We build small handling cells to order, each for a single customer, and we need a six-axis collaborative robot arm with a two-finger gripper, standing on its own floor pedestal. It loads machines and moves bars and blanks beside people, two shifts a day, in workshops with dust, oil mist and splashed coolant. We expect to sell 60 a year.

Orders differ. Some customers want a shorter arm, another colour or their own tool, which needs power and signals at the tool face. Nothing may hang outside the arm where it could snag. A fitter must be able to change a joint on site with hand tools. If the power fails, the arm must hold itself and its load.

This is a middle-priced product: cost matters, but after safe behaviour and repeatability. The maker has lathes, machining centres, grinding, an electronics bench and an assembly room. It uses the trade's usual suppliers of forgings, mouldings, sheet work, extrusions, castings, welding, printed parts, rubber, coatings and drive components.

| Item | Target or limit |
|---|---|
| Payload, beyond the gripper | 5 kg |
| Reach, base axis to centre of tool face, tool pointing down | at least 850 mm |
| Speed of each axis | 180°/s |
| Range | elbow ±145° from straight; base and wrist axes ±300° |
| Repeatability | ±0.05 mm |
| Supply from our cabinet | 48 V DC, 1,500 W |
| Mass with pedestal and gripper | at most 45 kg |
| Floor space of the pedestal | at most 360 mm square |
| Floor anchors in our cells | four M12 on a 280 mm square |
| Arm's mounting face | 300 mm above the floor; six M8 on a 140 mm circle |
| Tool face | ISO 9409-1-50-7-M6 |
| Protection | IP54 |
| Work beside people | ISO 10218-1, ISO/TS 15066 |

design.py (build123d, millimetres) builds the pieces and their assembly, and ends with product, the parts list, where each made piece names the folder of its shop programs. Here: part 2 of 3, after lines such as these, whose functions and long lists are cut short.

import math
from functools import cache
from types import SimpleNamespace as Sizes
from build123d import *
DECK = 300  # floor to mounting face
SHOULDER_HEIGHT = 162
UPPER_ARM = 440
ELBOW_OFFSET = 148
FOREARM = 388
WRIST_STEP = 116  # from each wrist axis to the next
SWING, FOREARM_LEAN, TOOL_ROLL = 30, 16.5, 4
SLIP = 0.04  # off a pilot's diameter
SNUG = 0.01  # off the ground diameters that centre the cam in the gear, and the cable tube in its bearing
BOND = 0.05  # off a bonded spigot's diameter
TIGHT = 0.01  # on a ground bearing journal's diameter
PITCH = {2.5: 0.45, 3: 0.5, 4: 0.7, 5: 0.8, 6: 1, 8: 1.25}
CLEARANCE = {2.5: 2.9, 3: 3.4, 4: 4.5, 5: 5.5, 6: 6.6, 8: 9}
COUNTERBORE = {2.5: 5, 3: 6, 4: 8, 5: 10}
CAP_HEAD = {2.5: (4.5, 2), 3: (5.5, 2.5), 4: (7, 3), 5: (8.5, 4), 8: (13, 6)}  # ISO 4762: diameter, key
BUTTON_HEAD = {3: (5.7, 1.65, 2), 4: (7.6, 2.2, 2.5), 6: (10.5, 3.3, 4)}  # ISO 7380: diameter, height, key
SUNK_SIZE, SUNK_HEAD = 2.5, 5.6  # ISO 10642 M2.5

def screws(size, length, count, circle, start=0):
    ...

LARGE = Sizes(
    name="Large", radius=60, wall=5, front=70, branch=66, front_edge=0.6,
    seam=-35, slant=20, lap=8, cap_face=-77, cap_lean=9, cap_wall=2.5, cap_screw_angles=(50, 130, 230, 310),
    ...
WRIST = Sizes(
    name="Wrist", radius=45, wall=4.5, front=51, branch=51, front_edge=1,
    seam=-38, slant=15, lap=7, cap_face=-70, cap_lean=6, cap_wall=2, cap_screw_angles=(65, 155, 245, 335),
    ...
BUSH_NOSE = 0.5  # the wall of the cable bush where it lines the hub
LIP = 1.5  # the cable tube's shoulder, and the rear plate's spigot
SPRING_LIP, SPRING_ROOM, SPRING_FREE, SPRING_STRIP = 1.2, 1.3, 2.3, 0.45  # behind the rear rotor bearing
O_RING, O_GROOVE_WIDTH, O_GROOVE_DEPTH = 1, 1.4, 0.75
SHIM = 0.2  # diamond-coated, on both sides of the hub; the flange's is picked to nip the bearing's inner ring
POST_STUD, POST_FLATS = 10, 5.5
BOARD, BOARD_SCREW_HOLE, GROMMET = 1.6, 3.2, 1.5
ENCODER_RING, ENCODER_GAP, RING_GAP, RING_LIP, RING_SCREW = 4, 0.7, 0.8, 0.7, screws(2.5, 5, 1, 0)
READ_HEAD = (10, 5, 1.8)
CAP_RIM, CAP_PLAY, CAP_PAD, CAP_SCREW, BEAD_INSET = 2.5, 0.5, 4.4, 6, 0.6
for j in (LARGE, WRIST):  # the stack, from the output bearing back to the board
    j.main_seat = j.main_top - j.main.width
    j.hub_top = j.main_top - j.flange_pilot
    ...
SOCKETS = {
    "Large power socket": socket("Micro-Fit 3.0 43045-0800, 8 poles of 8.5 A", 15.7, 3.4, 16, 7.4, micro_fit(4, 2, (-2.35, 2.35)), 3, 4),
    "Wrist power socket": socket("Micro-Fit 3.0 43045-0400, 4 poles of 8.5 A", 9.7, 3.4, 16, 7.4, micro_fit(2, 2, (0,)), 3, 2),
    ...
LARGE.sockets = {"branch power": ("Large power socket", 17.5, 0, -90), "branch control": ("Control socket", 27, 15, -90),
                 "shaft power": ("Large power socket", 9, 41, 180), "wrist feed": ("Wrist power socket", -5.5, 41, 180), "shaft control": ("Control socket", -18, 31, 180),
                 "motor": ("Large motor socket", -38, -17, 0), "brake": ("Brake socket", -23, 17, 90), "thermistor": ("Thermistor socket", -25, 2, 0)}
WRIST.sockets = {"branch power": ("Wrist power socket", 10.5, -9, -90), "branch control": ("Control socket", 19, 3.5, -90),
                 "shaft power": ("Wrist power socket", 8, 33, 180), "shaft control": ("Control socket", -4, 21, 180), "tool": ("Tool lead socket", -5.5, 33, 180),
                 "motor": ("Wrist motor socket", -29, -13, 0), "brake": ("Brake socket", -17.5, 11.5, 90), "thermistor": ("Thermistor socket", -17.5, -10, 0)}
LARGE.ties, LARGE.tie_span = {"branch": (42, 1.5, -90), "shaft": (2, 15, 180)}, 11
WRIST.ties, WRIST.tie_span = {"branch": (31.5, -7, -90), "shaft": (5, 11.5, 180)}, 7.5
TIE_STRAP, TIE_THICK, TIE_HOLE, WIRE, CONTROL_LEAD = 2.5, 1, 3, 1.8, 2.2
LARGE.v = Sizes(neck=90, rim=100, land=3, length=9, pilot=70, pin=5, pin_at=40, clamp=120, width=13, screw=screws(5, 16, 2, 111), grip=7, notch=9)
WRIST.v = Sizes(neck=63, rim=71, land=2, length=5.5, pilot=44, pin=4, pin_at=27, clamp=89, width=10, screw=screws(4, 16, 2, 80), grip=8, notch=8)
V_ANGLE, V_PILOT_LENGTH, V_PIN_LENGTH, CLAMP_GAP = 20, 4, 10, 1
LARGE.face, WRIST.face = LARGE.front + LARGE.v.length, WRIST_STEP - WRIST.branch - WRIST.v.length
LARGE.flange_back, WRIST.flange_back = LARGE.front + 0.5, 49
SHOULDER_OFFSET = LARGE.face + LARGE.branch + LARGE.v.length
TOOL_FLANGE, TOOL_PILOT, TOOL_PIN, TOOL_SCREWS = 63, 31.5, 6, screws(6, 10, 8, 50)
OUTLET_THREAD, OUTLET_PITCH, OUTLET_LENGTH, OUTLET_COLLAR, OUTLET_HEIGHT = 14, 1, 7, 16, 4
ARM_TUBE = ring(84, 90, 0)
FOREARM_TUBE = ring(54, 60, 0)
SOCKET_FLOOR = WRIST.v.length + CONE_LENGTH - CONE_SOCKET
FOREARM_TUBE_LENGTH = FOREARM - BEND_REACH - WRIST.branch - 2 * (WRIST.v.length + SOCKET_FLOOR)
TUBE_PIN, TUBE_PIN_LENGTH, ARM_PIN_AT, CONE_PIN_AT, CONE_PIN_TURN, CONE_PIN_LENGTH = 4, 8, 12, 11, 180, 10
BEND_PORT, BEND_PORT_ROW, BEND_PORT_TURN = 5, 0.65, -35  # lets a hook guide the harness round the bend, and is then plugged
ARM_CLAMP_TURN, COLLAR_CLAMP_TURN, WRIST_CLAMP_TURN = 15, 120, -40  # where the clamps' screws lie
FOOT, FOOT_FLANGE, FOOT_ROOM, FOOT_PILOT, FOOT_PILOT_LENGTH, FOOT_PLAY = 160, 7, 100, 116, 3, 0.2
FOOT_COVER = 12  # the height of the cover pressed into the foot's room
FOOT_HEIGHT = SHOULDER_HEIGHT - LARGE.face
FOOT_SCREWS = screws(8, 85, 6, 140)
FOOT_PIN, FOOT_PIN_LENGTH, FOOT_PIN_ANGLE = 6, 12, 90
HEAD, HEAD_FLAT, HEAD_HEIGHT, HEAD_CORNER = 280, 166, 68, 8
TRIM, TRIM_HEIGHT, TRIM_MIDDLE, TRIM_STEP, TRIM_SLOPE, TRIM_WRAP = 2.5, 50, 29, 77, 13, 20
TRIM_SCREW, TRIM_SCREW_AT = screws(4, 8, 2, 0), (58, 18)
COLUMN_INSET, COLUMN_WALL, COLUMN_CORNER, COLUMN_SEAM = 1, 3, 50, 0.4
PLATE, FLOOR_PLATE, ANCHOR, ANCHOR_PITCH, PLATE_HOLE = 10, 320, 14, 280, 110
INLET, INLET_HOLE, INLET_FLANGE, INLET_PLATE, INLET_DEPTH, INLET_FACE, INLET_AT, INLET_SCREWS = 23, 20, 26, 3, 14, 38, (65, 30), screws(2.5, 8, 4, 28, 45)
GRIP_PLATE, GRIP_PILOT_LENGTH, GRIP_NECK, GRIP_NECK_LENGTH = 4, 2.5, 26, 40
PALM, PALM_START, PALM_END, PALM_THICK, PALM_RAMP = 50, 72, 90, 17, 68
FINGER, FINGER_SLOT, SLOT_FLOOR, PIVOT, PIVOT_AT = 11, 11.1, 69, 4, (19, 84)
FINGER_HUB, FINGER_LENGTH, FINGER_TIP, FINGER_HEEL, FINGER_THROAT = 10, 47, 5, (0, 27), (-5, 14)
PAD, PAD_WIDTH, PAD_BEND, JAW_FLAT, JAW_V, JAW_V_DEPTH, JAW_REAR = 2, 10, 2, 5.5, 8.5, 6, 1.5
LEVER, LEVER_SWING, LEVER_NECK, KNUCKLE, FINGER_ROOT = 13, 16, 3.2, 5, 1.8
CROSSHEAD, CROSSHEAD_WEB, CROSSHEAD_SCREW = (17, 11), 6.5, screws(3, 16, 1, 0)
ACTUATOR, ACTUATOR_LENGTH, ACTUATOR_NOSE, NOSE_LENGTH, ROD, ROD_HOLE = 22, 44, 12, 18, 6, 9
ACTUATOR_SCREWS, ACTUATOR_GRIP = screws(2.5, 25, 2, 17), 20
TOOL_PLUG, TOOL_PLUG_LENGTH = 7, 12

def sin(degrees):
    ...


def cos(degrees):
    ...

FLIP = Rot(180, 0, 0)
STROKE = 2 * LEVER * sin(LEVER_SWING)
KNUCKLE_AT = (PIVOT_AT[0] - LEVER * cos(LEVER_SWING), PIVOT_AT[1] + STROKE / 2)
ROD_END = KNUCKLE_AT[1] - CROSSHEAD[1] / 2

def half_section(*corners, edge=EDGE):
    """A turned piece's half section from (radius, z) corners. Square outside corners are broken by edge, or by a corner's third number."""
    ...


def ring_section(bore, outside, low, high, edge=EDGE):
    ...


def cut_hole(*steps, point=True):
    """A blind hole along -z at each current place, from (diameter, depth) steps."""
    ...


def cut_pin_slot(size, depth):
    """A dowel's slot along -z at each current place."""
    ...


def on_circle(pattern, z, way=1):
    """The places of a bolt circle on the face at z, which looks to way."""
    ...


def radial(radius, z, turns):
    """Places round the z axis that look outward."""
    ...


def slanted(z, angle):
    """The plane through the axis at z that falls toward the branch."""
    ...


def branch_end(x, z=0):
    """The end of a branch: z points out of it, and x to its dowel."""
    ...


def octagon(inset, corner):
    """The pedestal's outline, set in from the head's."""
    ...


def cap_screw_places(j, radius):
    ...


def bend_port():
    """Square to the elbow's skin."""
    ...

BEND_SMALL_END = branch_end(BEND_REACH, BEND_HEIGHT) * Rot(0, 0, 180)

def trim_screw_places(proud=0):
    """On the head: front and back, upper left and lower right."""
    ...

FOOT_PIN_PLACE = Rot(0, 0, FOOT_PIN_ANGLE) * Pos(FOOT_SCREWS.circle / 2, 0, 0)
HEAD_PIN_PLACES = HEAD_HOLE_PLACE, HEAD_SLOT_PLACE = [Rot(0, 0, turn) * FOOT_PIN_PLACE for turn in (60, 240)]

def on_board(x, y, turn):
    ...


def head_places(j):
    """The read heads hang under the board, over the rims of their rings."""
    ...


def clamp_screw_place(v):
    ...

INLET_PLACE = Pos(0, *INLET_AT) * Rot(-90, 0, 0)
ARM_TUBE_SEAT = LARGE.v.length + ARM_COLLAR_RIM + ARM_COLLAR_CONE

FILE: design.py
def make_top_plate():
    """Welded into the column's mouth; the foot's bolts go into it."""
    with BuildPart() as part:
        extrude(octagon(COLUMN_INSET + COLUMN_WALL, COLUMN_CORNER - COLUMN_WALL), PLATE)
        Hole(PLATE_HOLE / 2)
        with Locations(*on_circle(FOOT_SCREWS, PLATE)):
            Hole(FOOT_SCREWS.size / 2)
        with Locations(*HEAD_PIN_PLACES):
            Hole(FOOT_PIN / 2)
    return part.part


def trim_outline(reach):
    """The trim's Z shape, its wings reaching so far to each side."""
    half = [(-reach, -TRIM_HEIGHT / 2), (TRIM_STEP - TRIM_SLOPE, -TRIM_HEIGHT / 2), (TRIM_STEP, 0), (reach, 0)]
    return half + [(-x, -z) for x, z in half]


def make_trim_panel():
    """Wraps the head's front and two cut corners; z = 0 is its middle."""
    with BuildPart() as part:
        extrude(octagon(-TRIM, HEAD_CORNER + TRIM), TRIM_HEIGHT / 2, both=True)
        extrude(octagon(0, HEAD_CORNER), TRIM_HEIGHT / 2, both=True, mode=Mode.SUBTRACT)
        with BuildSketch(Plane.XZ.offset(HEAD_FLAT / 2 - TRIM_WRAP)):
            Polygon(*trim_outline(HEAD), align=None)
        extrude(amount=HEAD, mode=Mode.INTERSECT)
        with Locations(*[Pos(0, 0, -TRIM_MIDDLE) * place for place in trim_screw_places(TRIM)[:2]]):
            cut_hole((CLEARANCE[TRIM_SCREW.size], TRIM), point=False)
    return part.part


# ================================================================ gripper
def palm_side():
    """(y, z) along one milled side of the palm."""
    return [(GRIP_NECK / 2 + 0.5, GRIP_NECK_LENGTH - 4), (PALM_THICK / 2, PALM_RAMP), (PALM_THICK / 2, PALM_END)]


def gripper_section():
    case, nose, nose_end = ACTUATOR / 2 + 0.1, ACTUATOR_NOSE / 2, ACTUATOR_LENGTH + NOSE_LENGTH + 0.5
    return half_section((case, -GRIP_PILOT_LENGTH), ((TOOL_PILOT - SLIP) / 2, -GRIP_PILOT_LENGTH), ((TOOL_PILOT - SLIP) / 2, 0), (TOOL_FLANGE / 2, 0),
                        (TOOL_FLANGE / 2, GRIP_PLATE), (GRIP_NECK / 2 + 2, GRIP_PLATE), (GRIP_NECK / 2, GRIP_PLATE + 2), (GRIP_NECK / 2, GRIP_NECK_LENGTH),
                        (PALM / 2, PALM_START), (PALM / 2, PALM_END, 1.5), (ROD_HOLE / 2, PALM_END, 0), (ROD_HOLE / 2, nose_end, 0),
                        (nose, nose_end), (nose, ACTUATOR_LENGTH, 0), (case, ACTUATOR_LENGTH))


def make_gripper_body():
    """Mates with ISO 9409-1-50-7-M6; the neck holds the actuator, and the palm the fingers."""
    pin, *bolts = on_circle(TOOL_SCREWS, GRIP_PLATE)
    with BuildPart() as part:
        revolve(gripper_section(), Axis.Z)
        with BuildSketch(Plane.YZ):
            Polygon(*palm_side()[::-1], (PALM, palm_side()[0][1]), (PALM, PALM_END), align=None)
            mirror(about=Plane.YZ)
            with Locations((0, SLOT_FLOOR + PALM / 2)):
                SlotOverall(PALM, FINGER_SLOT, rotation=90)
        extrude(amount=PALM, both=True, mode=Mode.SUBTRACT)
        with Locations(*bolts):
            cut_hole((CLEARANCE[TOOL_SCREWS.size], GRIP_PLATE), point=False)
        with Locations(pin):
            cut_pin_slot(TOOL_PIN, GRIP_PLATE)
        with Locations(*[Pos(side * PIVOT_AT[0], 0, PIVOT_AT[1]) * Rot(90, 0, 0) for side in (-1, 1)]):
            Hole(PIVOT / 2, PALM_THICK)
        with Locations(*on_circle(ACTUATOR_SCREWS, PALM_END)):
            cut_hole((COUNTERBORE[ACTUATOR_SCREWS.size], PALM_END - ACTUATOR_LENGTH - ACTUATOR_GRIP), (CLEARANCE[ACTUATOR_SCREWS.size], PALM_END - ACTUATOR_LENGTH), point=False)
    return part.part


def jaw_corners():
    """The pad's seat on a shut finger: tip, ridge, the V's root and its rear edge."""
    x, ridge = PAD - PIVOT_AT[0], FINGER_LENGTH - JAW_FLAT
    return [Vector(x, FINGER_LENGTH), Vector(x, ridge), Vector(x + JAW_V_DEPTH, ridge - JAW_V), Vector(x + JAW_REAR, ridge - 2 * JAW_V)]


def jaw_line():
    with BuildLine() as line:
        Polyline(*jaw_corners())
        for corner, radius in zip(jaw_corners()[1:], (PAD_BEND, PAD_BEND + PAD)):
            fillet(line.vertices().sort_by_distance(corner)[0], radius)
    return line.line


def make_finger():
    """Flat; turns about the origin, and is drawn shut."""
    knuckle = Vector(-LEVER * cos(LEVER_SWING), -LEVER * sin(LEVER_SWING))
    tip, *_, rear = jaw_corners()
    back, root = tip + (FINGER_TIP, 0), FINGER_HUB / 2 - 1
    with BuildPart() as part:
        with BuildSketch():
            with BuildLine():
                ThreePointArc((root, 0), FINGER_HEEL, back)
                Line(back, tip)
                add(jaw_line())
                ThreePointArc(rear, FINGER_THROAT, (-root, 0))
                Line((-root, 0), (root, 0))
            make_face()
            Circle(FINGER_HUB / 2)
            with Locations(knuckle / 2):
                Rectangle(LEVER, LEVER_NECK, rotation=LEVER_SWING)
            with Locations(knuckle):
                Circle(KNUCKLE / 2)
            offset(amount=FINGER_ROOT)
            offset(amount=-FINGER_ROOT)
            Circle((PIVOT + BOND) / 2, mode=Mode.SUBTRACT)
        extrude(amount=FINGER / 2, both=True)
    return part.part


def make_finger_pad():
    """A strip of oil-proof rubber, bonded along the jaw."""
    with BuildPart() as part:
        with BuildSketch():
            with BuildLine():
                add(jaw_line())
                offset(amount=PAD, side=Side.RIGHT)
            make_face()
        extrude(amount=PAD_WIDTH / 2, both=True)
    return part.part


def make_crosshead():
    """On the actuator's rod; the fingers' knuckles lie in its two slots."""
    with BuildPart() as part:
        with BuildSketch():
            RectangleRounded(*CROSSHEAD, 1)
            with PolarLocations(CROSSHEAD_WEB / 2 + CROSSHEAD[0] / 2, 2):
                SlotOverall(CROSSHEAD[0], KNUCKLE + 0.1, mode=Mode.SUBTRACT)
        extrude(amount=FINGER / 2, both=True)
        with Locations(Rot(90, 0, 0)):
            Hole(CLEARANCE[CROSSHEAD_SCREW.size] / 2)
    return part.part


# ================================================================ bought parts
def turned(section):
    with BuildPart() as part:
        revolve(section, Axis.Z)
    return part.part


def socket_screw(head, size, length, top, key):
    """head: its corners from the shank outward and up."""
    with BuildPart() as part:
        revolve(half_section((0, -length), (size / 2, -length, size / 10), *head, (0, top), edge=0), Axis.Z)
        with BuildSketch(Plane.XY.offset(top)):
            RegularPolygon(key / 2, 6, major_radius=False)
        extrude(amount=-size * 0.4, mode=Mode.SUBTRACT)
    return part.part


@cache
def make_cap_screw(size, length):
    head, key = CAP_HEAD[size]
    return socket_screw([(size / 2, 0), (head / 2, 0), (head / 2, size, size / 12)], size, length, size, key)


@cache
def make_button_screw(size, length):
    head, height, key = BUTTON_HEAD[size]
    return socket_screw([(size / 2, 0), (head / 2, 0), (head / 2, height * 0.2), (head * 0.4, height * 0.7), (key * 0.65, height)], size, length, height, key)


@cache
def make_sunk_screw(length):
    return socket_screw([(SUNK_SIZE / 2, (SUNK_SIZE - SUNK_HEAD) / 2), (SUNK_HEAD / 2, 0)], SUNK_SIZE, length, 0, 1.5)


def make_set_screw():
    """ISO 4026; z = 0 is its flat point."""
    radius = RING_SCREW.size / 2
    with BuildPart() as part:
        revolve(half_section((0, 0), (radius, 0, 0.5), (radius, RING_SCREW.length, 0.3), (0, RING_SCREW.length), edge=0), Axis.Z)
        with BuildSketch(Plane.XY.offset(RING_SCREW.length)):
            RegularPolygon(0.65, 6, major_radius=False)
        extrude(amount=-2, mode=Mode.SUBTRACT)
    return part.part


@cache
def make_dowel(diameter, length):
    return turned(half_section((0, 0), (diameter / 2, 0), (diameter / 2, length), (0, length)))


def make_bearing_ring(sizes, z, inner, rollers=False):
    """One ring of a bearing; the balls or crossed rollers are drawn as part of the inner one"""
    middle, half = (sizes.bore + sizes.outside) / 4, (sizes.outside - sizes.bore) / 4
    land = middle + (-1 if inner else 1) * half * (0.25 if rollers else 0.3)
    track, centre = half * (0.5 if rollers else 0.55) + (0 if inner else 0.04), z + sizes.width / 2
    if inner:
        race = [(land, z), (land, centre - track * 0.5), (middle, centre - track), (middle + track, centre), (middle, centre + track), (land, centre + track * 0.5), (land, z + sizes.width)]
    else:
        mouth = middle + track - land
        race = [(land, z), (land, centre - mouth), (middle + track, centre), (land, centre + mouth), (land, z + sizes.width)]
    seat = (sizes.bore if inner else sizes.outside) / 2
    return turned(half_section((seat, z + sizes.width, 0.5), (seat, z, 0.5), *race, edge=0))


def make_lip_seal(j):
    low, high, shaft, case = j.main_top + 1, j.main_top + 1 + j.seal.width, j.seal.bore / 2, j.seal.outside / 2
    return turned(half_section((case - 1.2, low), (case + 0.1, low, 0.4), (case + 0.1, high), (shaft + 0.8, high), (shaft - 0.1, low + 1.5), (shaft + 0.6, low + 0.5),
                               (shaft + 1.5, low + 0.5), (shaft + 2, high - 1.2), (case - 1.2, high - 1.2), edge=0))


def make_tube_seal(j):
    """Its lip looks toward the gear, and keeps the grease from bearing, brake and encoders."""
    high, low, shaft, case = j.tube_seal_top, j.tube_seal_top - j.tube_seal.width, j.tube_seal.bore / 2, j.tube_seal.outside / 2
    return turned(half_section((case - 0.8, high), (case + 0.05, high, 0.3), (case + 0.05, low), (shaft + 0.6, low), (shaft - 0.1, high - 1), (shaft + 0.4, high - 0.4),
                               (shaft + 0.9, high - 0.4), (shaft + 1.3, low + 0.9), (case - 0.8, low + 0.9), edge=0))


def make_wave_spring(j):
    """Drawn at its free height; it presses the rear bearing's outer ring forward with 30 N."""
    outside, rise, steps = j.rear_bearing.outside / 2 - 0.1, (SPRING_FREE - SPRING_STRIP) / 2, 8 * j.spring_waves
    low = j.spring_seat - (SPRING_FREE - SPRING_ROOM) / 2
    turns = [360 * k / steps for k in range(steps)]
    rims = [Edge.make_spline([(r * cos(a), r * sin(a), low + rise * (1 + cos(j.spring_waves * a))) for a in turns], periodic=True, parameters=[*turns, 360]) for r in (outside - SPRING_LIP, outside)]
    with BuildPart() as part:
        add(Solid.extrude(Face.make_surface_from_curves(*rims), (0, 0, SPRING_STRIP)))
    return part.part


def make_o_ring(j):
    with BuildPart() as part:
        with Locations((0, 0, j.can_groove)):
            Torus(j.can_pilot / 2 - O_GROOVE_DEPTH + O_RING / 2, O_RING / 2)
    return part.part


def make_circular_spline(j):
    with BuildPart() as part:
        revolve(ring_section(j.spline.bore, j.spline.outside - SNUG, j.spline_seat, j.spline_top), Axis.Z)
        with Locations(*on_circle(j.spline_screws, j.spline_top)):
            Hole(CLEARANCE[j.spline_screws.size] / 2)
    return part.part


def make_flexspline(j):
    """Drawn round and without its teeth"""
    wall, teeth, boss = (j.cup.outside - j.cup.bore) / 2, j.spline.bore / 2 - 0.1, (j.boss.outside - SLIP / 2) / 2
    with BuildPart() as part:
        revolve(half_section((j.boss.bore / 2, j.boss_top), (j.boss.bore / 2, j.cup_floor, 0.4), (j.cup.bore / 2 - 1, j.cup_floor), (j.cup.bore / 2, j.cup_floor - 1),
                             (j.cup.bore / 2, j.cup_rim), (teeth, j.cup_rim, 0.3), (teeth, j.spline_top), (j.cup.outside / 2, j.spline_top + 1),
                             (j.cup.outside / 2, j.cup_floor + wall, 1.2), (boss, j.cup_floor + wall), (boss, j.boss_top, 0.4), edge=0), Axis.Z)
        with Locations(*on_circle(j.cup_screws, j.boss_top)):
            Hole(CLEARANCE[j.cup_screws.size] / 2)
    return part.part


def make_wave_generator(j):
    """The cam with its thin ball bearing; it is drawn round"""
    rim, pilot, web_top = j.cup.bore / 2 - 0.05, (j.front_bearing.bore + TIGHT + SNUG) / 2, j.shaft_top + j.cam_web
    with BuildPart() as part:
        revolve(half_section((j.shaft_bore / 2, j.shaft_top), (pilot, j.shaft_top), (pilot, j.cup_rim), (rim, j.cup_rim), (rim, j.spline_top), (rim - 1.5, j.spline_top, 0),
                             (rim - 1.5, j.spline_top - 1), (rim - 4, j.spline_top - 1), (rim - 4, j.spline_top, 0),
                             (pilot + 1, j.spline_top), (pilot + 1, web_top), (j.shaft_bore / 2, web_top)), Axis.Z)
        with Locations(*on_circle(j.cam_screws, web_top)):
            Hole(CLEARANCE[j.cam_screws.size] / 2)
    return part.part


def make_stator(j):
    """The stack, its coils' heads in front and the potted connections behind."""
    inner, outer = j.stator.bore / 2 + 2, j.stator.outside / 2 - 4
    with BuildPart() as part:
        revolve(ring_section(j.stator.bore, j.stator.outside - BOND, j.stack_back, j.stack_top), Axis.Z)
        revolve(ring_section(2 * inner, j.stator.outside - 1, j.stack_back - j.coil, j.stack_back, edge=0), Axis.Z)
        with BuildSketch(Plane.XY.offset(j.stack_top)):
            with PolarLocations((inner + outer) / 2, j.slots):
                Rectangle(outer - inner, 5 * inner / j.slots)
        extrude(amount=j.coil)
    return part.part


def make_rotor(j):
    outside = j.stator.bore - 0.8
    with BuildPart() as part:
        revolve(ring_section(j.rotor_bore, outside, j.stack_back - 1, j.stack_top + 1), Axis.Z)
        with PolarLocations(outside / 2, j.poles):
            Box(1.5, 1, 4 * j.radius, mode=Mode.SUBTRACT)
    return part.part


def flatted_bore(j, z):
    with BuildSketch(Plane.XY.offset(z)) as bore:
        Circle(j.shaft_tail / 2)
        Rectangle(j.shaft_flats, j.shaft_tail + 1, mode=Mode.INTERSECT)
    return bore.sketch


def make_brake_body(j):
    """Pressure plate, armature and coil, with the slot for the disc."""
    disc, bore, spigot = j.plate_back - 2, j.brake.bore / 2, j.rear_bearing.outside / 2 - SPRING_LIP - SLIP / 2
    size = j.brake_screws.size
    with BuildPart() as part:
        revolve(half_section((bore, j.plate_back + 0.8, 0), (spigot, j.plate_back + 0.8), (spigot, j.plate_back), (j.brake.outside / 2, j.plate_back), (j.brake.outside / 2, j.brake_back),
                             (bore, j.brake_back), (bore, disc - 2.7, 0), (j.brake_disc / 2 + 0.5, disc - 2.7), (j.brake_disc / 2 + 0.5, disc), (bore, disc, 0)), Axis.Z)
        with Locations(*on_circle(j.brake_screws, j.brake_back, -1)):
            CounterBoreHole(CLEARANCE[size] / 2, COUNTERBORE[size] / 2, j.brake.width - brake_grip(j))
    return part.part


def brake_grip(j):
    return j.brake_screws.length - j.plate - 1


def make_brake_disc(j):
    hub, top = j.brake.bore / 2 - 0.4, j.plate_back - 2.1
    with BuildPart() as part:
        revolve(half_section((0, top + 1.5), (hub, top + 1.5), (hub, top), (j.brake_disc / 2, top), (j.brake_disc / 2, top - 2.5), (hub, top - 2.5), (hub, top - 6), (0, top - 6), edge=0), Axis.Z)
        extrude(flatted_bore(j, j.plate_back), -j.brake.width, mode=Mode.SUBTRACT)
    return part.part


def ring_screw_places(j):
    """Where the set screws of the two encoder rings bear: on a flat of the rotor's tail, and on the cable tube."""
    return [radial(across / 2, track + ENCODER_RING / 2, [180])[0] for across, track in ((j.shaft_flats - BOND, j.motor_track), (j.tube.outside - SNUG, j.tube_back))]


def cut_ring_thread(j, place):
    with Locations(place * Pos(0, 0, -1) * FLIP):
        cut_hole((RING_SCREW.size, j.motor_ring / 2), point=False)


def make_motor_encoder_ring(j):
    """Its lip stops on the end of the rotor's tail."""
    with BuildPart() as part:
        revolve(ring_section(j.tube_bearing.outside - 1, j.motor_ring, j.motor_track, j.motor_track + ENCODER_RING, edge=0.2), Axis.Z)
        extrude(flatted_bore(j, j.shaft_back), ENCODER_RING, mode=Mode.SUBTRACT)
        cut_ring_thread(j, ring_screw_places(j)[0])
    return part.part


def make_output_encoder_ring(j):
    """Its lip stops on the end of the cable tube, and it stands clear of the tube's bearing, which floats."""
    bore, top, lip = j.tube.outside / 2, j.tube_back + ENCODER_RING, j.tube_back - RING_LIP
    with BuildPart() as part:
        revolve(half_section((j.tube.bore / 2, lip), (bore + 1, lip), (bore + 1, j.tube_back), (j.output_ring / 2, j.tube_back), (j.output_ring / 2, top),
                             (bore, top), (bore, j.tube_back), (j.tube.bore / 2, j.tube_back), edge=0.2), Axis.Z)
        cut_ring_thread(j, ring_screw_places(j)[1])
    return part.part


def make_post(j):
    """A hexagon spacer; its stud points to -z."""
    size = j.post_screws.size
    with BuildPart() as part:
        with BuildSketch():
            RegularPolygon(POST_FLATS / 2, 6, major_radius=False)
        extrude(amount=j.post)
        Cylinder(size / 2, POST_STUD, align=(Align.CENTER, Align.CENTER, Align.MAX))
        with Locations((0, 0, j.post)):
            cut_hole((size, 8))
    return part.part


def make_grommet(j):
    bore, hole = j.board_hole / 2 - GROMMET, j.board_hole / 2
    return turned(half_section((bore, -1), (hole + 0.8, -1), (hole + 0.8, 0, 0), (hole, 0), (hole, BOARD), (hole + 0.8, BOARD, 0), (hole + 0.8, BOARD + 1), (bore, BOARD + 1)))


def make_cable_bush(j):
    """Rubber; lines the bores of output flange and hub as far as the cable tube, where the wires twist."""
    top, end, bore = j.hub_top + j.flange_grip, j.hub_top - LIP, j.tube.bore / 2
    seat, nose = bore + 1.15, bore + BUSH_NOSE
    return turned(half_section((bore, end), (nose, end), (nose, j.hub_top), (seat, j.hub_top), (seat, top), (seat + 0.7, top), (seat + 0.7, top + 1), (bore, top + 1), edge=0.3))


def make_shim(bore, outside, z, pattern):
    with BuildPart() as part:
        revolve(ring_section(bore, outside, z, z + SHIM, edge=0), Axis.Z)
        with Locations(*on_circle(pattern, z + SHIM)):
            Hole(CLEARANCE[pattern.size] / 2)
    return part.part


def make_cup_shim(j):
    return make_shim(j.boss.bore, j.boss.outside - 0.2, j.boss_top, j.cup_screws)


def make_flange_shim(j):
    return make_shim(j.tube.bore + 2, j.main.bore - 0.2, j.hub_face, j.flange_screws)


def make_socket(name):
    """A socket with its plug in it; one cut corner is the key."""
    s = SOCKETS[name]
    with BuildPart() as part:
        with Locations((0, -s.back, 0)):
            Box(s.width, s.back + s.reach, s.height, align=(Align.CENTER, Align.MIN, Align.MIN))
        chamfer(part.edges().group_by(Axis.Z)[-1].sort_by(Axis.X)[-1], s.height / 4)
        if s.latch:
            with Locations((0, s.reach, s.height)):
                Box(3.4, 11, s.latch, align=(Align.CENTER, Align.MAX, Align.MIN))
        for x, y, hole in s.pins:
            with Locations((x, y)):
                Cylinder(hole / 2 - 0.1, BOARD + 0.8, align=(Align.CENTER, Align.CENTER, Align.MAX))
    return part.part


def make_read_head(height):
    with BuildPart() as part:
        Box(*READ_HEAD[:2], height, align=(Align.CENTER, Align.CENTER, Align.MIN))
    return part.part


def make_cable_tie(j):
    """It draws two layers of wires onto a saddle, and is cut when a lead is changed."""
    inside = (j.tie_span - TIE_THICK, BOARD + TIE_THICK + 2 * WIRE)
    with BuildPart() as part:
        with BuildSketch(Plane.XZ):
            with Locations((0, inside[1] / 2 - BOARD)):
                RectangleRounded(inside[0] + 2 * TIE_THICK, inside[1] + 2 * TIE_THICK, TIE_THICK)
                Rectangle(*inside, mode=Mode.SUBTRACT)
            Rectangle(j.tie_span, TIE_THICK, align=(Align.CENTER, Align.MIN))
        extrude(amount=TIE_STRAP / 2, both=True)
        with Locations((0, 0, inside[1] - BOARD)):
            Box(4.5, 4, 3, align=(Align.CENTER, Align.CENTER, Align.MIN))
    return part.part


def make_inlet():
    """Its wires end in the base joint's two plugs."""
    with BuildPart() as part:
        with BuildSketch():
            RectangleRounded(INLET_FLANGE, INLET_FLANGE, 3)
            with PolarLocations(INLET_SCREWS.circle / 2, INLET_SCREWS.count, INLET_SCREWS.start):
                Circle(CLEARANCE[INLET_SCREWS.size] / 2, mode=Mode.SUBTRACT)
        extrude(amount=INLET_PLATE)
        tail = INLET_HOLE / 2 - 0.2
        revolve(half_section((0, -INLET_DEPTH), (tail, -INLET_DEPTH), (tail, 0), (INLET / 2, 0, 0), (INLET / 2, 20), (INLET / 2 - 1.5, 20), (INLET / 2 - 1.5, 8), (0, 8)), Axis.Z)
    return part.part


def make_tool_socket():
    """Sealed; screwed into the tool flange from the front, with a lead that ends in a plug for the board."""
    seat, floor = WRIST.hub_top + WRIST.flange_grip, WRIST.face - TOOL_PLUG_LENGTH - 0.5
    with BuildPart() as part:
        revolve(half_section((0, seat - OUTLET_LENGTH), (OUTLET_THREAD / 2, seat - OUTLET_LENGTH), (OUTLET_THREAD / 2, seat), (OUTLET_COLLAR / 2, seat), (OUTLET_COLLAR / 2, seat + OUTLET_HEIGHT),
                             (TOOL_PLUG / 2 + 0.1, seat + OUTLET_HEIGHT, 0.8), (TOOL_PLUG / 2 + 0.1, floor), (0, floor)), Axis.Z)
        with Locations(*on_circle(screws(2, 2, 2, OUTLET_COLLAR - 4), seat + OUTLET_HEIGHT)):
            cut_hole((2, 2))  # for a pin spanner
    return part.part


def make_coupling_o_ring():
    with BuildPart() as part:
        Torus(LARGE.v.pilot / 2 - O_GROOVE_DEPTH + O_RING / 2, O_RING / 2)
    return part.part


def make_foot_cover():
    """Rubber-covered steel, pressed into the foot from below; it keeps out the mist of the vented pedestal."""
    rim, low = FOOT_ROOM / 2 + 0.1, 1 - FOOT_PILOT_LENGTH
    high = low + FOOT_COVER
    return turned(half_section((0, high - 2), (rim - 3, high - 2), (rim - 3, low), (rim, low, 0.5), (rim, high, 1), (0, high), edge=0))


def make_port_plug():
    stem = BEND_PORT / 2 + 0.15
    return turned(half_section((0, -LARGE.wall - 1), (stem, -LARGE.wall - 1, 0.8), (stem, 0), (stem + 1, 0, 0), (stem + 1, 0.8), (0, 0.8)))


def make_actuator_case():
    """The plug on its back meets the tool flange's socket as the gripper goes on its pilot and pin."""
    low, high, end = ACTUATOR_LENGTH - 10 - STROKE, ACTUATOR_LENGTH - 7, ACTUATOR_LENGTH + NOSE_LENGTH
    nose = (ACTUATOR_NOSE - SLIP) / 2
    with BuildPart() as part:
        revolve(half_section((0, -TOOL_PLUG_LENGTH), (TOOL_PLUG / 2, -TOOL_PLUG_LENGTH), (TOOL_PLUG / 2, 0), (ACTUATOR / 2, 0), (ACTUATOR / 2, ACTUATOR_LENGTH),
                             (nose, ACTUATOR_LENGTH), (nose, end), (ROD / 2 + 0.03, end, 0), (ROD / 2 + 0.03, high, 0),
                             (ROD + 0.03, high), (ROD + 0.03, low), (0, low)), Axis.Z)
        with Locations(*on_circle(ACTUATOR_SCREWS, ACTUATOR_LENGTH)):
            cut_hole((ACTUATOR_SCREWS.size, 6.5))
    return part.part


def make_actuator_rod():
    high = ACTUATOR_LENGTH - 7
    with BuildPart() as part:
        revolve(half_section((0, high - 3), (ROD, high - 3), (ROD, high), (ROD / 2, high), (ROD / 2, ROD_END), (0, ROD_END), edge=0), Axis.Z)
        with Locations((0, 0, ROD_END)):
            cut_hole((CROSSHEAD_SCREW.size, 9))
    return part.part


# ================================================================ where everything lies
UP = Vector(0, 0, 1)
SIDE = Vector(-cos(SWING), -sin(SWING), 0)  # along the shoulder axis, toward the upper arm
AHEAD = Vector(sin(SWING), -cos(SWING), 0)
DOWN_FOREARM = AHEAD * sin(FOREARM_LEAN) - UP * cos(FOREARM_LEAN)
ACROSS_TOOL = AHEAD * cos(TOOL_ROLL) - UP * sin(TOOL_ROLL)
P1 = UP * (DECK + SHOULDER_HEIGHT)
P2 = P1 + SIDE * SHOULDER_OFFSET
P3 = P2 + UP * UPPER_ARM
ELBOW = P3 - SIDE * ELBOW_OFFSET
P4 = ELBOW + DOWN_FOREARM * FOREARM
P5 = P4 + SIDE * WRIST_STEP
P6 = P5 - UP * WRIST_STEP


def frame(origin, x, z):
    return Location(Plane(origin, x_dir=x, z_dir=z))


def axis(name, j, origin, way, branch, dowel, housed_in, output_in):
    """way: toward the output; branch: where the housing's branch points; dowel: where the output flange's dowel lies."""
    return Sizes(name=name, j=j, origin=origin, way=way, case=frame(origin, branch, way), out=frame(origin, dowel, way),
                 housed_in=housed_in, output_in=output_in, rotor=f"{name} rotor")


AXES = J1, J2, J3, J4, J5, J6 = [
    axis("base", LARGE, P1, -UP, SIDE, Vector(1, 0, 0), "turret", "stand"),
    axis("shoulder", LARGE, P2, -SIDE, UP, -UP, "upper arm", "turret"),
    axis("elbow", LARGE, P3, -SIDE, -UP, DOWN_FOREARM, "upper arm", "forearm"),
    axis("wrist 1", WRIST, P4, SIDE, -DOWN_FOREARM, -UP, "forearm", "wrist link 1"),
    axis("wrist 2", WRIST, P5, -UP, -SIDE, SIDE, "wrist link 1", "wrist link 2"),
    axis("wrist 3", WRIST, P6, SIDE, UP, ACROSS_TOOL, "wrist link 2", "hand")]
BEND = J3.out * Pos(0, 0, LARGE.face)
TOOL = J6.out * Pos(0, 0, WRIST.face)

places, bodies, joins, order, cables, pieces = {}, {"stand": []}, [], [], [], {}


def fit(piece, body, *where):
    """Notes copies of a piece on a body, and gives their names."""
    known = places.setdefault(piece, [])
    names = [f"{piece}-{len(known) + k + 1}" for k in range(len(where))]
    known += where
    bodies.setdefault(body, []).extend(names)
    return names


def fit_screws(pattern, body, where, kind="Screw"):
    size = f"M{pattern.size:g}x{pattern.length}"
    pieces[f"{kind} {size}"] = {"bought": {"Screw": "ISO4762 ", "Button screw": "ISO7380 ", "Sunk screw": "ISO10642 "}[kind] + size}
    return fit(f"{kind} {size}", body, *where)


def fit_dowels(diameter, length, body, *where):
    pieces[f"Dowel {diameter}x{length}"] = {"bought": f"ISO2338 {diameter}x{length}"}
    return fit(f"Dowel {diameter}x{length}", body, *where)


def join(first, second, how):
    joins.extend([a, b, how] for a in first for b in second)


def way_of(place, x=0, y=0, z=1):
    return (place * Pos(x, y, z)).position - place.position


def put(copies, way=None, travel=40, **more):
    return {"put": copies, **({"from": list(way), "travel": travel} if way else {}), **more}


def one_by_one(copies, where, travel=25):
    return [put([copy], way_of(place), travel) for copy, place in zip(copies, where)]


def group(name, steps):
    order.append({"group": name, "steps": steps})
    return [f"@{name}"]


def board_place(a):
    return a.case * Pos(0, 0, a.j.board_seat) * FLIP

def build_module(a):
    """One joint, built and tested on the bench."""
    j, front, back = a.j, a.way, -a.way

    def case(piece, body=a.housed_in):
        return fit(f"{j.name} {piece}", body, a.case)

    def output(piece):
        return fit(f"{j.name} {piece}", a.output_in, a.out)

    def bolts(pattern, body, z, way, at=a.case, kind="Screw"):
        return fit_screws(pattern, body, [at * place for place in on_circle(pattern, z, way)], kind)

    def ring_screw(body, place):
        return put(fit("Set screw M2.5x5", body, a.case * place), way_of(a.case * place), j.radius)

    shaft, tube_seal, a.magnets = case("rotor shaft", a.rotor), case("tube seal", a.rotor), case("rotor", a.rotor)
    front_rings = case("front bearing inner", a.rotor), case("front bearing outer")
    rear_rings = case("rear bearing inner", a.rotor), case("rear bearing outer")
    tube_rings = output("tube bearing inner"), case("tube bearing outer", a.rotor)
    rotor = group(f"{a.name} rotor", [put(shaft), put(tube_seal, back), put(tube_rings[0] + tube_rings[1], back), put(a.magnets, back, 60), put(rear_rings[0] + rear_rings[1], back)])
    can, a.stator, a.cam = case("motor can"), case("stator"), case("wave generator", a.rotor)
    posts = fit(f"{j.name} post", a.housed_in, *[a.case * place for place in on_circle(j.post_screws, j.plate_back, -1)])
    motor = group(f"{a.name} motor", [
        put(can), put(front_rings[0] + front_rings[1], back, 50), put(a.stator, back, 50), put(rotor, back, 70), put(case("wave spring"), back), put(case("rear plate"), back), put(posts, back),
        put(case("O-ring"), in_place="opened"), put(case("bearing spacer", a.rotor), front), put(a.cam, front), put(bolts(j.cam_screws, a.rotor, j.shaft_top + j.cam_web, 1), front)])

    hub, a.flexspline, tube = output("output hub"), output("flexspline"), output("cable tube")
    main_rings = output("main bearing inner"), case("main bearing outer")
    gear_output = group(f"{a.name} output", [
        put(hub), put(tube, back), put(main_rings[0] + main_rings[1], front), put(output("cup shim"), back, 120), put(a.flexspline, back, 120), put(output("clamp block"), back, 120),
        put(bolts(j.cup_screws, a.output_in, j.cup_floor - j.block, -1, a.out), back, 120)])

    board, heads = fit(f"{j.name} driver board", a.housed_in, board_place(a)), head_places(j)
    sockets = [fit(kind, a.housed_in, board_place(a) * on_board(*where))[0] for kind, *where in j.sockets.values()]
    underneath = fit("Motor encoder head", a.housed_in, board_place(a) * heads["motor"]) + fit("Output encoder head", a.housed_in, board_place(a) * heads["output"])
    driver = group(f"{a.name} driver", [put(board), put(sockets, back), put(underneath, front), put(fit(f"{j.name} grommet", a.housed_in, board_place(a)), in_place="opened")])

    # Both splines go in first. The cam comes last, from behind, and is turned by the rotor's tail as it enters; only then is the brake put on.
    a.housing, holder, seal = case("housing"), case("retainer"), case("lip seal")
    a.flange, liner = (fit("Tool flange", a.output_in, a.out), fit("Tool socket", a.output_in, a.out)) if a is J6 else (output("output flange"), output("cable bush"))
    motor_screw, output_screw = ring_screw_places(j)
    a.module = group(f"{a.name} module", [
        put(a.housing), put(case("circular spline"), front, 70), put(bolts(j.spline_screws, a.housed_in, j.spline_top, 1), front, 80), put(gear_output, front, 140),
        put(holder, front), put(bolts(j.retainer_screws, a.housed_in, j.main_top + j.retainer_grip, 1), front), put(seal, front),
        put(output("flange shim"), front), put(a.flange, front), put(bolts(j.flange_screws, a.output_in, j.hub_top + j.flange_grip, 1, a.out), front), put(liner, front),
        put(motor, back, 110), put(bolts(j.can_screws, a.housed_in, j.plate_back, -1), back, 80),
        put(case("brake body") + case("brake disc", a.rotor), back), put(bolts(j.brake_screws, a.housed_in, j.plate_back - brake_grip(j), -1), back),
        put(case("motor encoder ring", a.rotor), back), ring_screw(a.rotor, motor_screw), put(case("output encoder ring", a.output_in), back), ring_screw(a.output_in, output_screw),
        put(driver, back), put(bolts(j.post_screws, a.housed_in, j.board_seat - BOARD, -1, kind="Button screw"), back)])

    # The output bearing's outer ring slides into its seat, and the retainer clamps it. The front bearing locates the rotor; the rear one floats.
    # The spacer is ground to the measured gap, so that the cam, seated on the shaft's end, nips the front bearing's inner ring against the collar.
    for first, second in ((a.magnets, shaft), (a.stator, can), (front_rings[1], can)):
        join(first, second, "glue")
    for first, second in ((front_rings[0] + rear_rings[0] + tube_rings[1] + tube_seal, shaft), (main_rings[0] + tube, hub), (seal, holder), (liner * (a is not J6), a.flange)):
        join(first, second, "press")
    join(sockets + underneath, board, "solder")


def close_cap(a):
    """The leads are plugged in and tied, and the cap is pressed onto its gasket and screwed fast."""
    j, back = a.j, -a.way
    ties = fit(f"{j.name} cable tie", a.housed_in, *[board_place(a) * on_board(*tie) for tie in j.ties.values()])
    where = [a.case * place for place in cap_screw_places(j, j.radius + CAP_RIM)]
    heads = fit_screws(screws(SUNK_SIZE, CAP_SCREW, 4, 0), a.housed_in, where, "Sunk screw")
    return [put(ties, in_place="tied"), put(fit(f"{j.name} gasket", a.housed_in, a.case * slanted(j.rim, j.slant).location * FLIP), back, 60), put(fit(f"{j.name} cap", a.housed_in, a.case), back, 60),
            *[put([head], path=[list(way_of(place, z=10)), list(back * 150)]) for head, place in zip(heads, where)]]


def pin_face(diameter, length, at, body, holder, face):
    """A dowel pressed half way into a coupling face. Dowels are m6 in holes reamed H7, both drawn at their nominal size"""
    pin = fit_dowels(diameter, length, body, face * Pos(at, 0, -length / 2))
    join(pin, holder, "press")
    return [put(pin, way_of(face), 15)]


def seal_face(v, body, face):
    """An O-ring in the groove round a coupling's pilot; the wrists' is of the same size as their motor can's."""
    piece, drawn_at = ("Coupling O-ring", 0) if v is LARGE.v else ("Wrist O-ring", WRIST.can_groove)
    return [put(fit(piece, body, face * Pos(0, 0, V_PILOT_LENGTH / 2 - drawn_at)), in_place="opened")]


def clamp(piece, body, middle, first, second):
    """A split clamp round two V flanges that meet at middle."""
    v, turns = LARGE.v if piece == "Clamp half" else WRIST.v, [middle, middle * Rot(0, 0, 180)]
    halves, where = fit(piece, body, *turns), [turn * clamp_screw_place(v) for turn in turns]
    join(halves, first + second, "clamp")
    return [*[put([half], way_of(turn, 0, 1, 0), v.clamp / 2 + 10) for half, turn in zip(halves, turns)], *one_by_one(fit_screws(v.screw, body, where), where, 40)]


def build_link(name, body, piece, v, start, length, seat, tube_piece, pin_at, pin_turn, pin_inside, pin_length):
    """A tube with a collar bonded and pinned on each end; start is the first collar's face."""
    ends = [start, start * Pos(0, 0, length) * FLIP]
    collars, tube = fit(piece, body, *ends), fit(tube_piece, body, start * Pos(0, 0, seat) * Rot(0, 0, pin_turn))
    where = [end * radial(pin_inside, seat + pin_at, [pin_turn])[0] for end in ends]
    pins = fit_dowels(TUBE_PIN, pin_length, body, *where)
    join(collars, tube, "glue")
    for pin, collar in zip(pins, collars):
        join([pin], [collar], "press")
    steps = [put(tube), *[put([collar], -way_of(end), 50) for collar, end in zip(collars, ends)], *one_by_one(pins, where)]
    for collar, end in zip(collars, ends):
        steps += pin_face(v.pin, V_PIN_LENGTH, v.pin_at, body, [collar], end * FLIP) + seal_face(v, body, end * FLIP)
    return group(name, steps), collars


def build_gripper():
    body, case, rod = fit("Gripper body", "hand", TOOL), fit("Actuator case", "hand", TOOL), fit("Actuator rod", "rod", TOOL)
    crosshead = fit("Crosshead", "rod", TOOL * Pos(0, 0, KNUCKLE_AT[1]) * Rot(90, 0, 0))
    case_screws = fit_screws(ACTUATOR_SCREWS, "hand", [TOOL * place for place in on_circle(ACTUATOR_SCREWS, ACTUATOR_LENGTH + ACTUATOR_GRIP)])
    steps = [put(body), put(case + rod, -SIDE, 90), put(case_screws, SIDE, 60), put(crosshead, SIDE),
             put(fit_screws(CROSSHEAD_SCREW, "rod", [TOOL * Pos(0, 0, ROD_END + CROSSHEAD[1])]), SIDE)]
    for name, turn in (("near finger", TOOL), ("far finger", TOOL * Rot(0, 0, 180))):
        pivot = turn * Pos(PIVOT_AT[0], 0, PIVOT_AT[1]) * Rot(90, 0, 0)
        opened = pivot * Rot(0, 0, -2 * LEVER_SWING)
        pin = fit_dowels(PIVOT, PALM_THICK - 1, "hand", pivot * Pos(0, 0, (1 - PALM_THICK) / 2))
        finger, pad = fit("Finger", name, opened), fit("Finger pad", name, opened)
        join(pin, body, "press")
        join(pad, finger, "glue")
        steps += [put(group(name, [put(finger), put(pad, way_of(opened, -1, 0, 0), 15)]), way_of(turn, 1, 0, 0)), put(pin, way_of(pivot), 25)]
    return group("gripper", steps)


def build_robot():
    for a in AXES:
        build_module(a)
    lower_face = LARGE.branch + LARGE.v.length
    arm, arm_collars = build_link("arm tube", "upper arm", "Arm collar", LARGE.v, J2.case * branch_end(lower_face), UPPER_ARM - 2 * lower_face, ARM_TUBE_SEAT,
                                  "Arm tube", ARM_PIN_AT, 0, ARM_TUBE.outside / 2 - TUBE_PIN_LENGTH - 0.2, TUBE_PIN_LENGTH)
    forearm_start = BEND * BEND_SMALL_END * Pos(0, 0, WRIST.v.length)
    forearm, cones = build_link("forearm tube", "forearm", "Forearm collar", WRIST.v, forearm_start, FOREARM_TUBE_LENGTH + 2 * SOCKET_FLOOR,
                                SOCKET_FLOOR, "Forearm tube", CONE_PIN_AT, CONE_PIN_TURN, FOREARM_TUBE.bore / 2 - 1, CONE_PIN_LENGTH)
    gripper = build_gripper()

    # pedestal and foot
    head_place, foot_place = Pos(0, 0, DECK - HEAD_HEIGHT), Pos(0, 0, DECK)
    floor, column = fit("Floor plate", "stand", Location()), fit("Column", "stand", Pos(0, 0, PLATE))
    top, head, foot = fit("Top plate", "stand", head_place * Pos(0, 0, -PLATE)), fit("Pedestal head", "stand", head_place), fit("Foot", "stand", foot_place)
    join(column, floor + top, "weld")  # MIG
    head_pins = fit_dowels(FOOT_PIN, FOOT_PIN_LENGTH, "stand", *[head_place * place * Pos(0, 0, -FOOT_PIN_LENGTH / 2) for place in HEAD_PIN_PLACES])
    join(head_pins, top, "press")
    cover = fit("Foot cover", "stand", foot_place)
    join(cover, foot, "press")
    closed_foot = group("foot", [put(foot), put(cover, -UP)])
    inlet, behind = foot_place * INLET_PLACE, Vector(0, 1, 0)
    order.extend([put(floor), put(column, UP), put(top, UP), put(head_pins, UP), put(head, UP),
                  *pin_face(FOOT_PIN, FOOT_PIN_LENGTH, 0, "stand", head, foot_place * FOOT_PIN_PLACE), put(closed_foot, UP),
                  put(fit_screws(FOOT_SCREWS, "stand", [foot_place * place for place in on_circle(FOOT_SCREWS, FOOT_FLANGE)]), UP, 170),
                  put(fit("Inlet", "stand", inlet), behind), put(fit_screws(INLET_SCREWS, "stand", [inlet * place for place in on_circle(INLET_SCREWS, INLET_PLATE)]), behind)])
    for turn, way in ((0, -behind), (180, behind)):
        order.append(put(fit("Trim panel", "stand", head_place * Pos(0, 0, TRIM_MIDDLE) * Rot(0, 0, turn)), way, 100))
    where = [head_place * place for place in trim_screw_places(TRIM)]
    order.extend(one_by_one(fit_screws(TRIM_SCREW, "stand", where, "Button screw"), where))

    # the chain, from the foot outward; a cap goes on once the lead through its branch is plugged in
    def pinned(a):
        pin, at = (TOOL_PIN, TOOL_SCREWS.circle / 2) if a is J6 else (a.j.v.pin, a.j.v.pin_at)
        return pin_face(pin, V_PIN_LENGTH, at, a.output_in, a.flange, a.out * Pos(0, 0, a.j.face))

    def sealed(a):
        return [] if a is J6 else seal_face(a.j.v, a.output_in, a.out * Pos(0, 0, a.j.face))

    def banded(a):
        return [put(fit("Joint band", a.output_in, a.out * Pos(0, 0, WRIST.face - WRIST.v.width / 2) * FLIP), in_place="opened")] if a in (J4, J5) else []

    for a in AXES:
        next(step for step in order if step.get("group") == f"{a.name} module")["steps"] += pinned(a) + sealed(a) + banded(a)
    bend, plug = fit("Elbow bend", "forearm", BEND), fit("Port plug", "forearm", BEND * bend_port())
    join(plug, bend, "press")
    order.extend([
        put(J1.module, UP), *clamp("Clamp half", "stand", frame(UP * (DECK + FOOT_HEIGHT), SIDE, UP), foot, J1.flange),
        put(J2.module, SIDE), *clamp("Clamp half", "turret", frame(P2 - SIDE * LARGE.face, UP, SIDE), J1.housing, J2.flange), *close_cap(J1),
        put(arm, UP), *clamp("Clamp half", "upper arm", frame(P2 + UP * lower_face, -SIDE, UP), J2.housing, arm_collars[:1]),
        put(J3.module, UP), *clamp("Clamp half", "upper arm", frame(P3 - UP * lower_face, SIDE, UP) * Rot(0, 0, ARM_CLAMP_TURN), J3.housing, arm_collars[1:]), *close_cap(J2), *close_cap(J3),
        put(bend, -SIDE), *clamp("Clamp half", "forearm", frame(P3 - SIDE * LARGE.face, UP, SIDE), bend, J3.flange)])
    where = [TOOL * place for place in on_circle(TOOL_SCREWS, GRIP_PLATE)[1:]]
    hand = group("hand", [put(J6.module), put(gripper, SIDE), *[put([screw], path=[list(way_of(place, z=15)), list(way_of(place, 60, 0, 0))])
                                                                for screw, place in zip(fit_screws(TOOL_SCREWS, "hand", where, "Button screw"), where)]])
    wrist_face = WRIST.branch + WRIST.v.length
    lower_arm = group("lower arm", [put(J4.module), put(forearm, -DOWN_FOREARM),
                                    *clamp("Collar clamp half", "forearm", J4.case * branch_end(wrist_face) * Rot(0, 0, COLLAR_CLAMP_TURN), J4.housing, cones[1:])])
    wrist = group("wrist", [
        put(J5.module), put(hand, -UP), *clamp("Wrist clamp half", "wrist link 2", J6.case * branch_end(wrist_face) * Rot(0, 0, WRIST_CLAMP_TURN), J5.flange, J6.housing), *close_cap(J6),
        put(lower_arm, -SIDE), *clamp("Wrist clamp half", "wrist link 1", J5.case * branch_end(wrist_face), J4.flange, J5.housing), *close_cap(J5)])
    order.extend([put(wrist, DOWN_FOREARM, 20), *clamp("Collar clamp half", "forearm", forearm_start, bend, cones[:1]), *close_cap(J4),
                  put(plug, way_of(BEND * bend_port()), 15)])


build_robot()


# ================================================================ wiring
def spot(body, place, point, heading):
    return [body, list((place * Pos(*point)).position), list(way_of(place, *heading).normalized())]


def backward(run):
    return [[body, point, [-v for v in heading]] for body, point, heading in run[::-1]]


def harness(columns):
    """A lead's wires as (diameter, colour, place in the plug, place in the bundle): two layers of power wires, and the control lead beside them."""
    power = [(WIRE, colour, (3 * (k - (columns - 1) / 2), 2.2 + 3 * row), (WIRE * (k - (columns - 1) / 2) - CONTROL_LEAD / 2, WIRE * (row - 0.5)))
             for row, colour in enumerate(("red rubber", "black rubber")) for k in range(columns)]
    return power + [(CONTROL_LEAD, "blue rubber", None, (WIRE * columns / 2, 0))]


def from_plug(a, name, x=0, z=1):
    kind, *where = a.j.sockets[name]
    return spot(a.housed_in, board_place(a) * on_board(*where), (x, SOCKETS[kind].reach, z), (0, 1, 0))


def through_tie(a, name, u, v):
    return spot(a.housed_in, board_place(a) * on_board(*a.j.ties[name]), (-u, 0, TIE_THICK + WIRE + v), (0, 1, 0))


def through_shaft(a, in_plug, in_bundle, plug="shaft power"):
    """From the board's plug through its tie and the cable tube to the output flange."""
    u, v = in_bundle
    return [from_plug(a, plug, -in_plug[0], in_plug[1]) if in_plug else from_plug(a, "tool" if a is J6 else "shaft control"), through_tie(a, "shaft", u, v),
            spot(a.housed_in, a.case, (u, v, a.j.tube_back + 8), (0, 0, 1)), spot(a.output_in, a.out, (u, v, a.j.hub_top + 1), (0, 0, 1))]


def through_branch(a, in_plug, in_bundle):
    """From the board's plug through its tie and past the motor to the mouth of the branch."""
    j, (u, v) = a.j, in_bundle
    lane, y = j.radius - j.wall - WIRE - 1 + v, -j.ties["branch"][1]
    return [from_plug(a, "branch power", -in_plug[0], in_plug[1]) if in_plug else from_plug(a, "branch control"), through_tie(a, "branch", u, v),
            *[spot(a.housed_in, a.case, *step) for step in (((lane, y - u, j.board_seat + 3), (0, 0, 1)), ((lane, -u, -12), (0, 0, 1)), ((j.branch, -u, -v), (1, 0, 0)))]]


def wire_robot():
    def lay(d, colour, run):
        cables.append({"d": d, "finish": colour, "through": run})

    for d, colour, *wire in harness(SOCKETS["Large power socket"].columns):
        u, v = wire[1]
        lay(d, colour, through_shaft(J1, *wire) + [spot("stand", Pos(0, 0, DECK) * INLET_PLACE, (u, v, -INLET_DEPTH), (0, 0, 1))])
        lay(d, colour, through_branch(J1, *wire) + backward(through_shaft(J2, *wire)))
        lay(d, colour, through_branch(J2, *wire) + backward(through_branch(J3, *wire)))
    for d, colour, *wire in harness(SOCKETS["Wrist power socket"].columns):
        lay(d, colour, through_shaft(J3, *wire, "wrist feed") + [spot("forearm", BEND * BEND_SMALL_END, (*wire[1], 0), (0, 0, 1))] + backward(through_branch(J4, *wire)))
        for a, b in ((J4, J5), (J5, J6)):
            lay(d, colour, through_shaft(a, *wire) + backward(through_branch(b, *wire)))
    lay(CONTROL_LEAD, "grey rubber", through_shaft(J6, None, (0, 0)))
    for a in AXES:
        j = a.j
        notch, y, _ = j.board_notch

        def up_to(plug, x, z, across):
            """Through the board's notch, and over into a plug."""
            return [spot(a.housed_in, board_place(a), (*across, -2), (0, 0, 1)), *backward([from_plug(a, plug, x, z)])]

        def from_stator(side):
            return [spot(a.housed_in, a.case, point, (0, 0, -1)) for point in ((-j.lead_circle / 2, side, j.stack_back - j.coil), (-j.brake.outside / 2 - 3, side, j.plate_back - 2))]

        for k, colour in ((-1, "yellow rubber"), (0, "green rubber"), (1, "white rubber")):  # motor phases
            lay(j.lead, colour, from_stator(k * (j.lead + 0.2)) + up_to("motor", 3 * k, 2.5, (j.sockets["motor"][1] + 3 * k, y)))
        for k, colour in ((-1, "red rubber"), (1, "black rubber")):  # brake coil and winding thermistor
            start = spot(a.housed_in, a.case, (-j.brake.outside / 2, k, j.brake_back + 3), (-1, 0, 0))
            lay(0.9, colour, [start] + up_to("brake", 0.6 * k, 2, (notch - 2, y + 2.5 + 0.5 * k)))
            lay(0.9, "grey rubber", from_stator(k * (1.5 * j.lead + 1)) + up_to("thermistor", 1.2 * k, 2, (notch - 1, y - 2.5 + 0.5 * k)))


wire_robot()

# ================================================================ what each piece is
GREY, IVORY, BLACK = "#4b4c4e paint", "#dedbd0 paint", "#1c1d1e paint"
ALUMINIUM, STRONG, CAST, STEEL = "aluminium 6061-T6", "aluminium 7075-T6", "aluminium A356", "alloy steel 42CrMo4"


def made(name, material, finish):
    pieces[name] = {"folder": name.lower().replace(" ", "_"), "material": material, "finish": finish}


def bought(name, what, material, finish, grams, **more):
    pieces[name] = {"bought": what, "material": material, "finish": finish, "grams": grams, **more}


def thread(male, size, low, high, pitch=None):
    return {"male": male, "d": size, "pitch": pitch or PITCH[size], "from": [0, 0, low], "to": [0, 0, high]}


for j, column in ((LARGE, 0), (WRIST, 1)):
    for name, material, finish in (("housing", CAST, GREY), ("cap", "PA12", IVORY), ("gasket", "foam", "black rubber"), ("retainer", ALUMINIUM, "#38393b anodised aluminium"), ("output flange", STRONG, "aluminium"),
                                   ("output hub", STEEL, "steel"), ("clamp block", STEEL, "steel"), ("cable tube", STEEL, "steel"), ("motor can", ALUMINIUM, "aluminium"),
                                   ("rear plate", ALUMINIUM, "aluminium"), ("rotor shaft", STEEL, "steel"), ("bearing spacer", "free-cutting steel 11SMnPb30", "steel"), ("driver board", "FR4", "green plastic")):
        made(f"{j.name} {name}", material, finish)
    gear = ("strain wave gear set, cup type, large bore, size 25, 120:1, 140 N m average, 217 N m peak", "strain wave gear set, cup type, large bore, size 17, 100:1, 51 N m average, 70 N m peak")[column]
    motor = ("76x20, 48 V 680 W, 1.8 N m rated, 13 A, 20 A peak, with thermistor", "50x14, 48 V 125 W, 0.4 N m rated, 3 A, 6 A peak, with thermistor")[column]
    brake = ("spring-applied brake 68x18, 1.8 N m, 24 V 8 W", "spring-applied brake 48x12, 0.4 N m, 24 V 5 W")[column]
    main = ("crossed roller bearing RB6013 60x90x13", "crossed roller bearing RB4010 40x65x10")[column]
    front = ("ball bearing 6808-2RS 40x52x7", "ball bearing 6805-2RS 25x37x7")[column]
    rear = ("ball bearing 6707-2RS 35x44x5", "ball bearing 6705-2RS 25x32x4")[column]
    tail = ("ball bearing 6704-ZZ 20x27x4", "ball bearing 6702-ZZ 15x21x4")[column]
    for name, what, material, finish, grams in (
            ("circular spline", gear, "ductile iron", "blackened steel", (175, 75)), ("flexspline", gear, "steel", "steel", (65, 25)), ("wave generator", gear, "steel", "steel", (130, 50)),
            ("stator", f"frameless servo motor {motor}", "copper", "copper", (440, 125)), ("rotor", f"frameless servo motor {motor}", "steel", "blackened steel", (95, 18)),
            ("brake body", brake, "steel", "zinc steel", (290, 90)), ("brake disc", brake, "steel", "brown plastic", (25, 10)),
            ("main bearing inner", main, "bearing steel 100Cr6", "steel", (140, 75)), ("main bearing outer", main, "bearing steel 100Cr6", "steel", (160, 85)),
            ("front bearing inner", front, "bearing steel 100Cr6", "steel", (16, 10)), ("front bearing outer", front, "bearing steel 100Cr6", "steel", (17, 12)),
            ("rear bearing inner", rear, "bearing steel 100Cr6", "steel", (7, 3.5)), ("rear bearing outer", rear, "bearing steel 100Cr6", "steel", (8, 3.5)),
            ("tube bearing inner", tail, "bearing steel 100Cr6", "steel", (3, 2)), ("tube bearing outer", tail, "bearing steel 100Cr6", "steel", (3, 2)),
            ("tube seal", f"lip seal {j.tube_seal.bore}x{j.tube_seal.outside}x{j.tube_seal.width} NBR", "rubber NBR", "black rubber", (0.8, 0.5)),
            ("lip seal", f"lip seal {j.seal.bore}x{j.seal.outside}x{j.seal.width} NBR", "rubber NBR", "black rubber", (10, 5)),
            ("O-ring", f"O-ring {j.can_pilot - 2}x{O_RING} NBR", "rubber NBR", "black rubber", (0.3, 0.2)),
            ("motor encoder ring", f"magnetic encoder ring {j.motor_ring} on hub", "aluminium", "#704a32 plastic", (15, 14)),
            ("output encoder ring", f"absolute magnetic encoder ring {j.output_ring} on hub", "aluminium", "#704a32 plastic", (8, 6)),
            ("cable bush", f"sleeve grommet {j.tube.bore + 2}", "rubber EPDM", "black rubber", (1.2, 0.6)),
            ("cable tie", f"cable tie {TIE_STRAP} with saddle", "PA6", "white plastic", (0.2, 0.2)),
            ("cup shim", f"diamond-coated friction shim {j.boss.outside}", "steel", "nickel", (1.1, 0.6)),
            ("flange shim", f"diamond-coated friction shim {j.main.bore}", "steel", "nickel", (3.5, 1.6)),
            ("grommet", f"cable grommet {j.board_hole}", "rubber EPDM", "black rubber", (0.6, 0.4))):
        bought(f"{j.name} {name}", what, material, finish, grams[column])
    bought(f"{j.name} post", f"hexagon spacer M3x{j.post}, stud {POST_STUD}", "aluminium", "aluminium", 1.8, threads=[thread(True, 3, 0, -POST_STUD), thread(False, 3, j.post, j.post - 8)])
    bought(f"{j.name} wave spring", f"wave spring for a {j.rear_bearing.outside} bore, {SPRING_FREE} high, 30 N at {SPRING_ROOM}", "spring steel", "blackened steel", (0.6, 0.4)[column], flexible=True)
    for name, outside, place in zip(("motor", "output"), (j.motor_ring, j.output_ring), ring_screw_places(j)):
        pieces[f"{j.name} {name} encoder ring"]["threads"] = [{"male": False, "d": RING_SCREW.size, "pitch": PITCH[RING_SCREW.size], "from": [-outside / 2, 0, place.position.Z], "to": list(place.position)}]

for row in (("Floor plate", "mild steel S235", BLACK), ("Column", "mild steel S235", "#2e3030 paint"), ("Top plate", "mild steel S235", BLACK), ("Pedestal head", CAST, BLACK),
            ("Trim panel", "steel DC01", "#303232 paint"), ("Foot", ALUMINIUM, "polished aluminium"), ("Clamp half", STRONG, "#6a6f76 anodised aluminium"), ("Arm collar", ALUMINIUM, "#474b50 anodised aluminium"),
            ("Arm tube", ALUMINIUM, "#474b50 anodised aluminium"), ("Elbow bend", CAST, GREY), ("Forearm collar", STRONG, IVORY), ("Forearm tube", ALUMINIUM, "polished aluminium"),
            ("Wrist clamp half", STRONG, GREY), ("Collar clamp half", STRONG, IVORY), ("Joint band", "rubber EPDM", "black rubber"), ("Tool flange", STRONG, "#3c3e41 anodised aluminium"),
            ("Gripper body", ALUMINIUM, "#71787e anodised aluminium"), ("Finger", STRONG, "#5c6268 anodised aluminium"), ("Finger pad", "rubber NBR", "black rubber"), ("Crosshead", "brass C360", "brass")):
    made(*row)
GRIPPER_DRIVE = "micro linear actuator 22 mm, 24 V 10 W, 500 N, 700 N peak, 5 mm/s, self-locking, with RS-485 driver, force limit and M8 plug"
bought("Actuator case", GRIPPER_DRIVE, "aluminium", "blackened steel", 65,
       threads=[{**thread(False, ACTUATOR_SCREWS.size, 0, 0), "from": list(place.position), "to": list((place * Pos(0, 0, -6.5)).position)} for place in on_circle(ACTUATOR_SCREWS, ACTUATOR_LENGTH)])
bought("Actuator rod", GRIPPER_DRIVE, "stainless steel 303", "steel", 12, threads=[thread(False, CROSSHEAD_SCREW.size, ROD_END, ROD_END - 9)])
bought("Set screw M2.5x5", "flat-point set screw ISO 4026 M2.5x5", "steel", "blackened steel", 0.15, threads=[thread(True, RING_SCREW.size, 0, RING_SCREW.length)])
for (name, s), grams in zip(SOCKETS.items(), (4.5, 2.5, 4, 2, 0.3, 0.2, 0.2, 0.5)):
    bought(name, f"keyed socket with plug {s.what}", "PA6", "black plastic" if s.pins else "white plastic", grams)
bought("Output encoder head", "magnetic encoder read head, 3.3 V, SPI", "FR4", "black plastic", 0.3)
bought("Motor encoder head", "magnetic encoder read head on a riser, 3.3 V, SPI", "FR4", "black plastic", 0.7)
bought("Inlet", "flange connector M23, 4 poles of 30 A and 4 of 7 A, with wires", "brass", "nickel", 45)
OUTLET_SEAT = WRIST.hub_top + WRIST.flange_grip
bought("Tool socket", "sealed panel socket M8, 8 poles of 1.5 A, with wires", "brass", "nickel", 8, threads=[thread(True, OUTLET_THREAD, OUTLET_SEAT, OUTLET_SEAT - OUTLET_LENGTH, OUTLET_PITCH)])
bought("Port plug", f"blanking plug {BEND_PORT}", "rubber EPDM", "black rubber", 0.2)
bought("Coupling O-ring", f"O-ring {LARGE.v.pilot - 2}x{O_RING} NBR", "rubber NBR", "black rubber", 0.3)
bought("Foot cover", f"rubber-covered end cover {FOOT_ROOM}x{FOOT_COVER} NBR", "steel", "black rubber", 110)


def copies(piece, shape):
    return [place * shape for place in places[piece]]
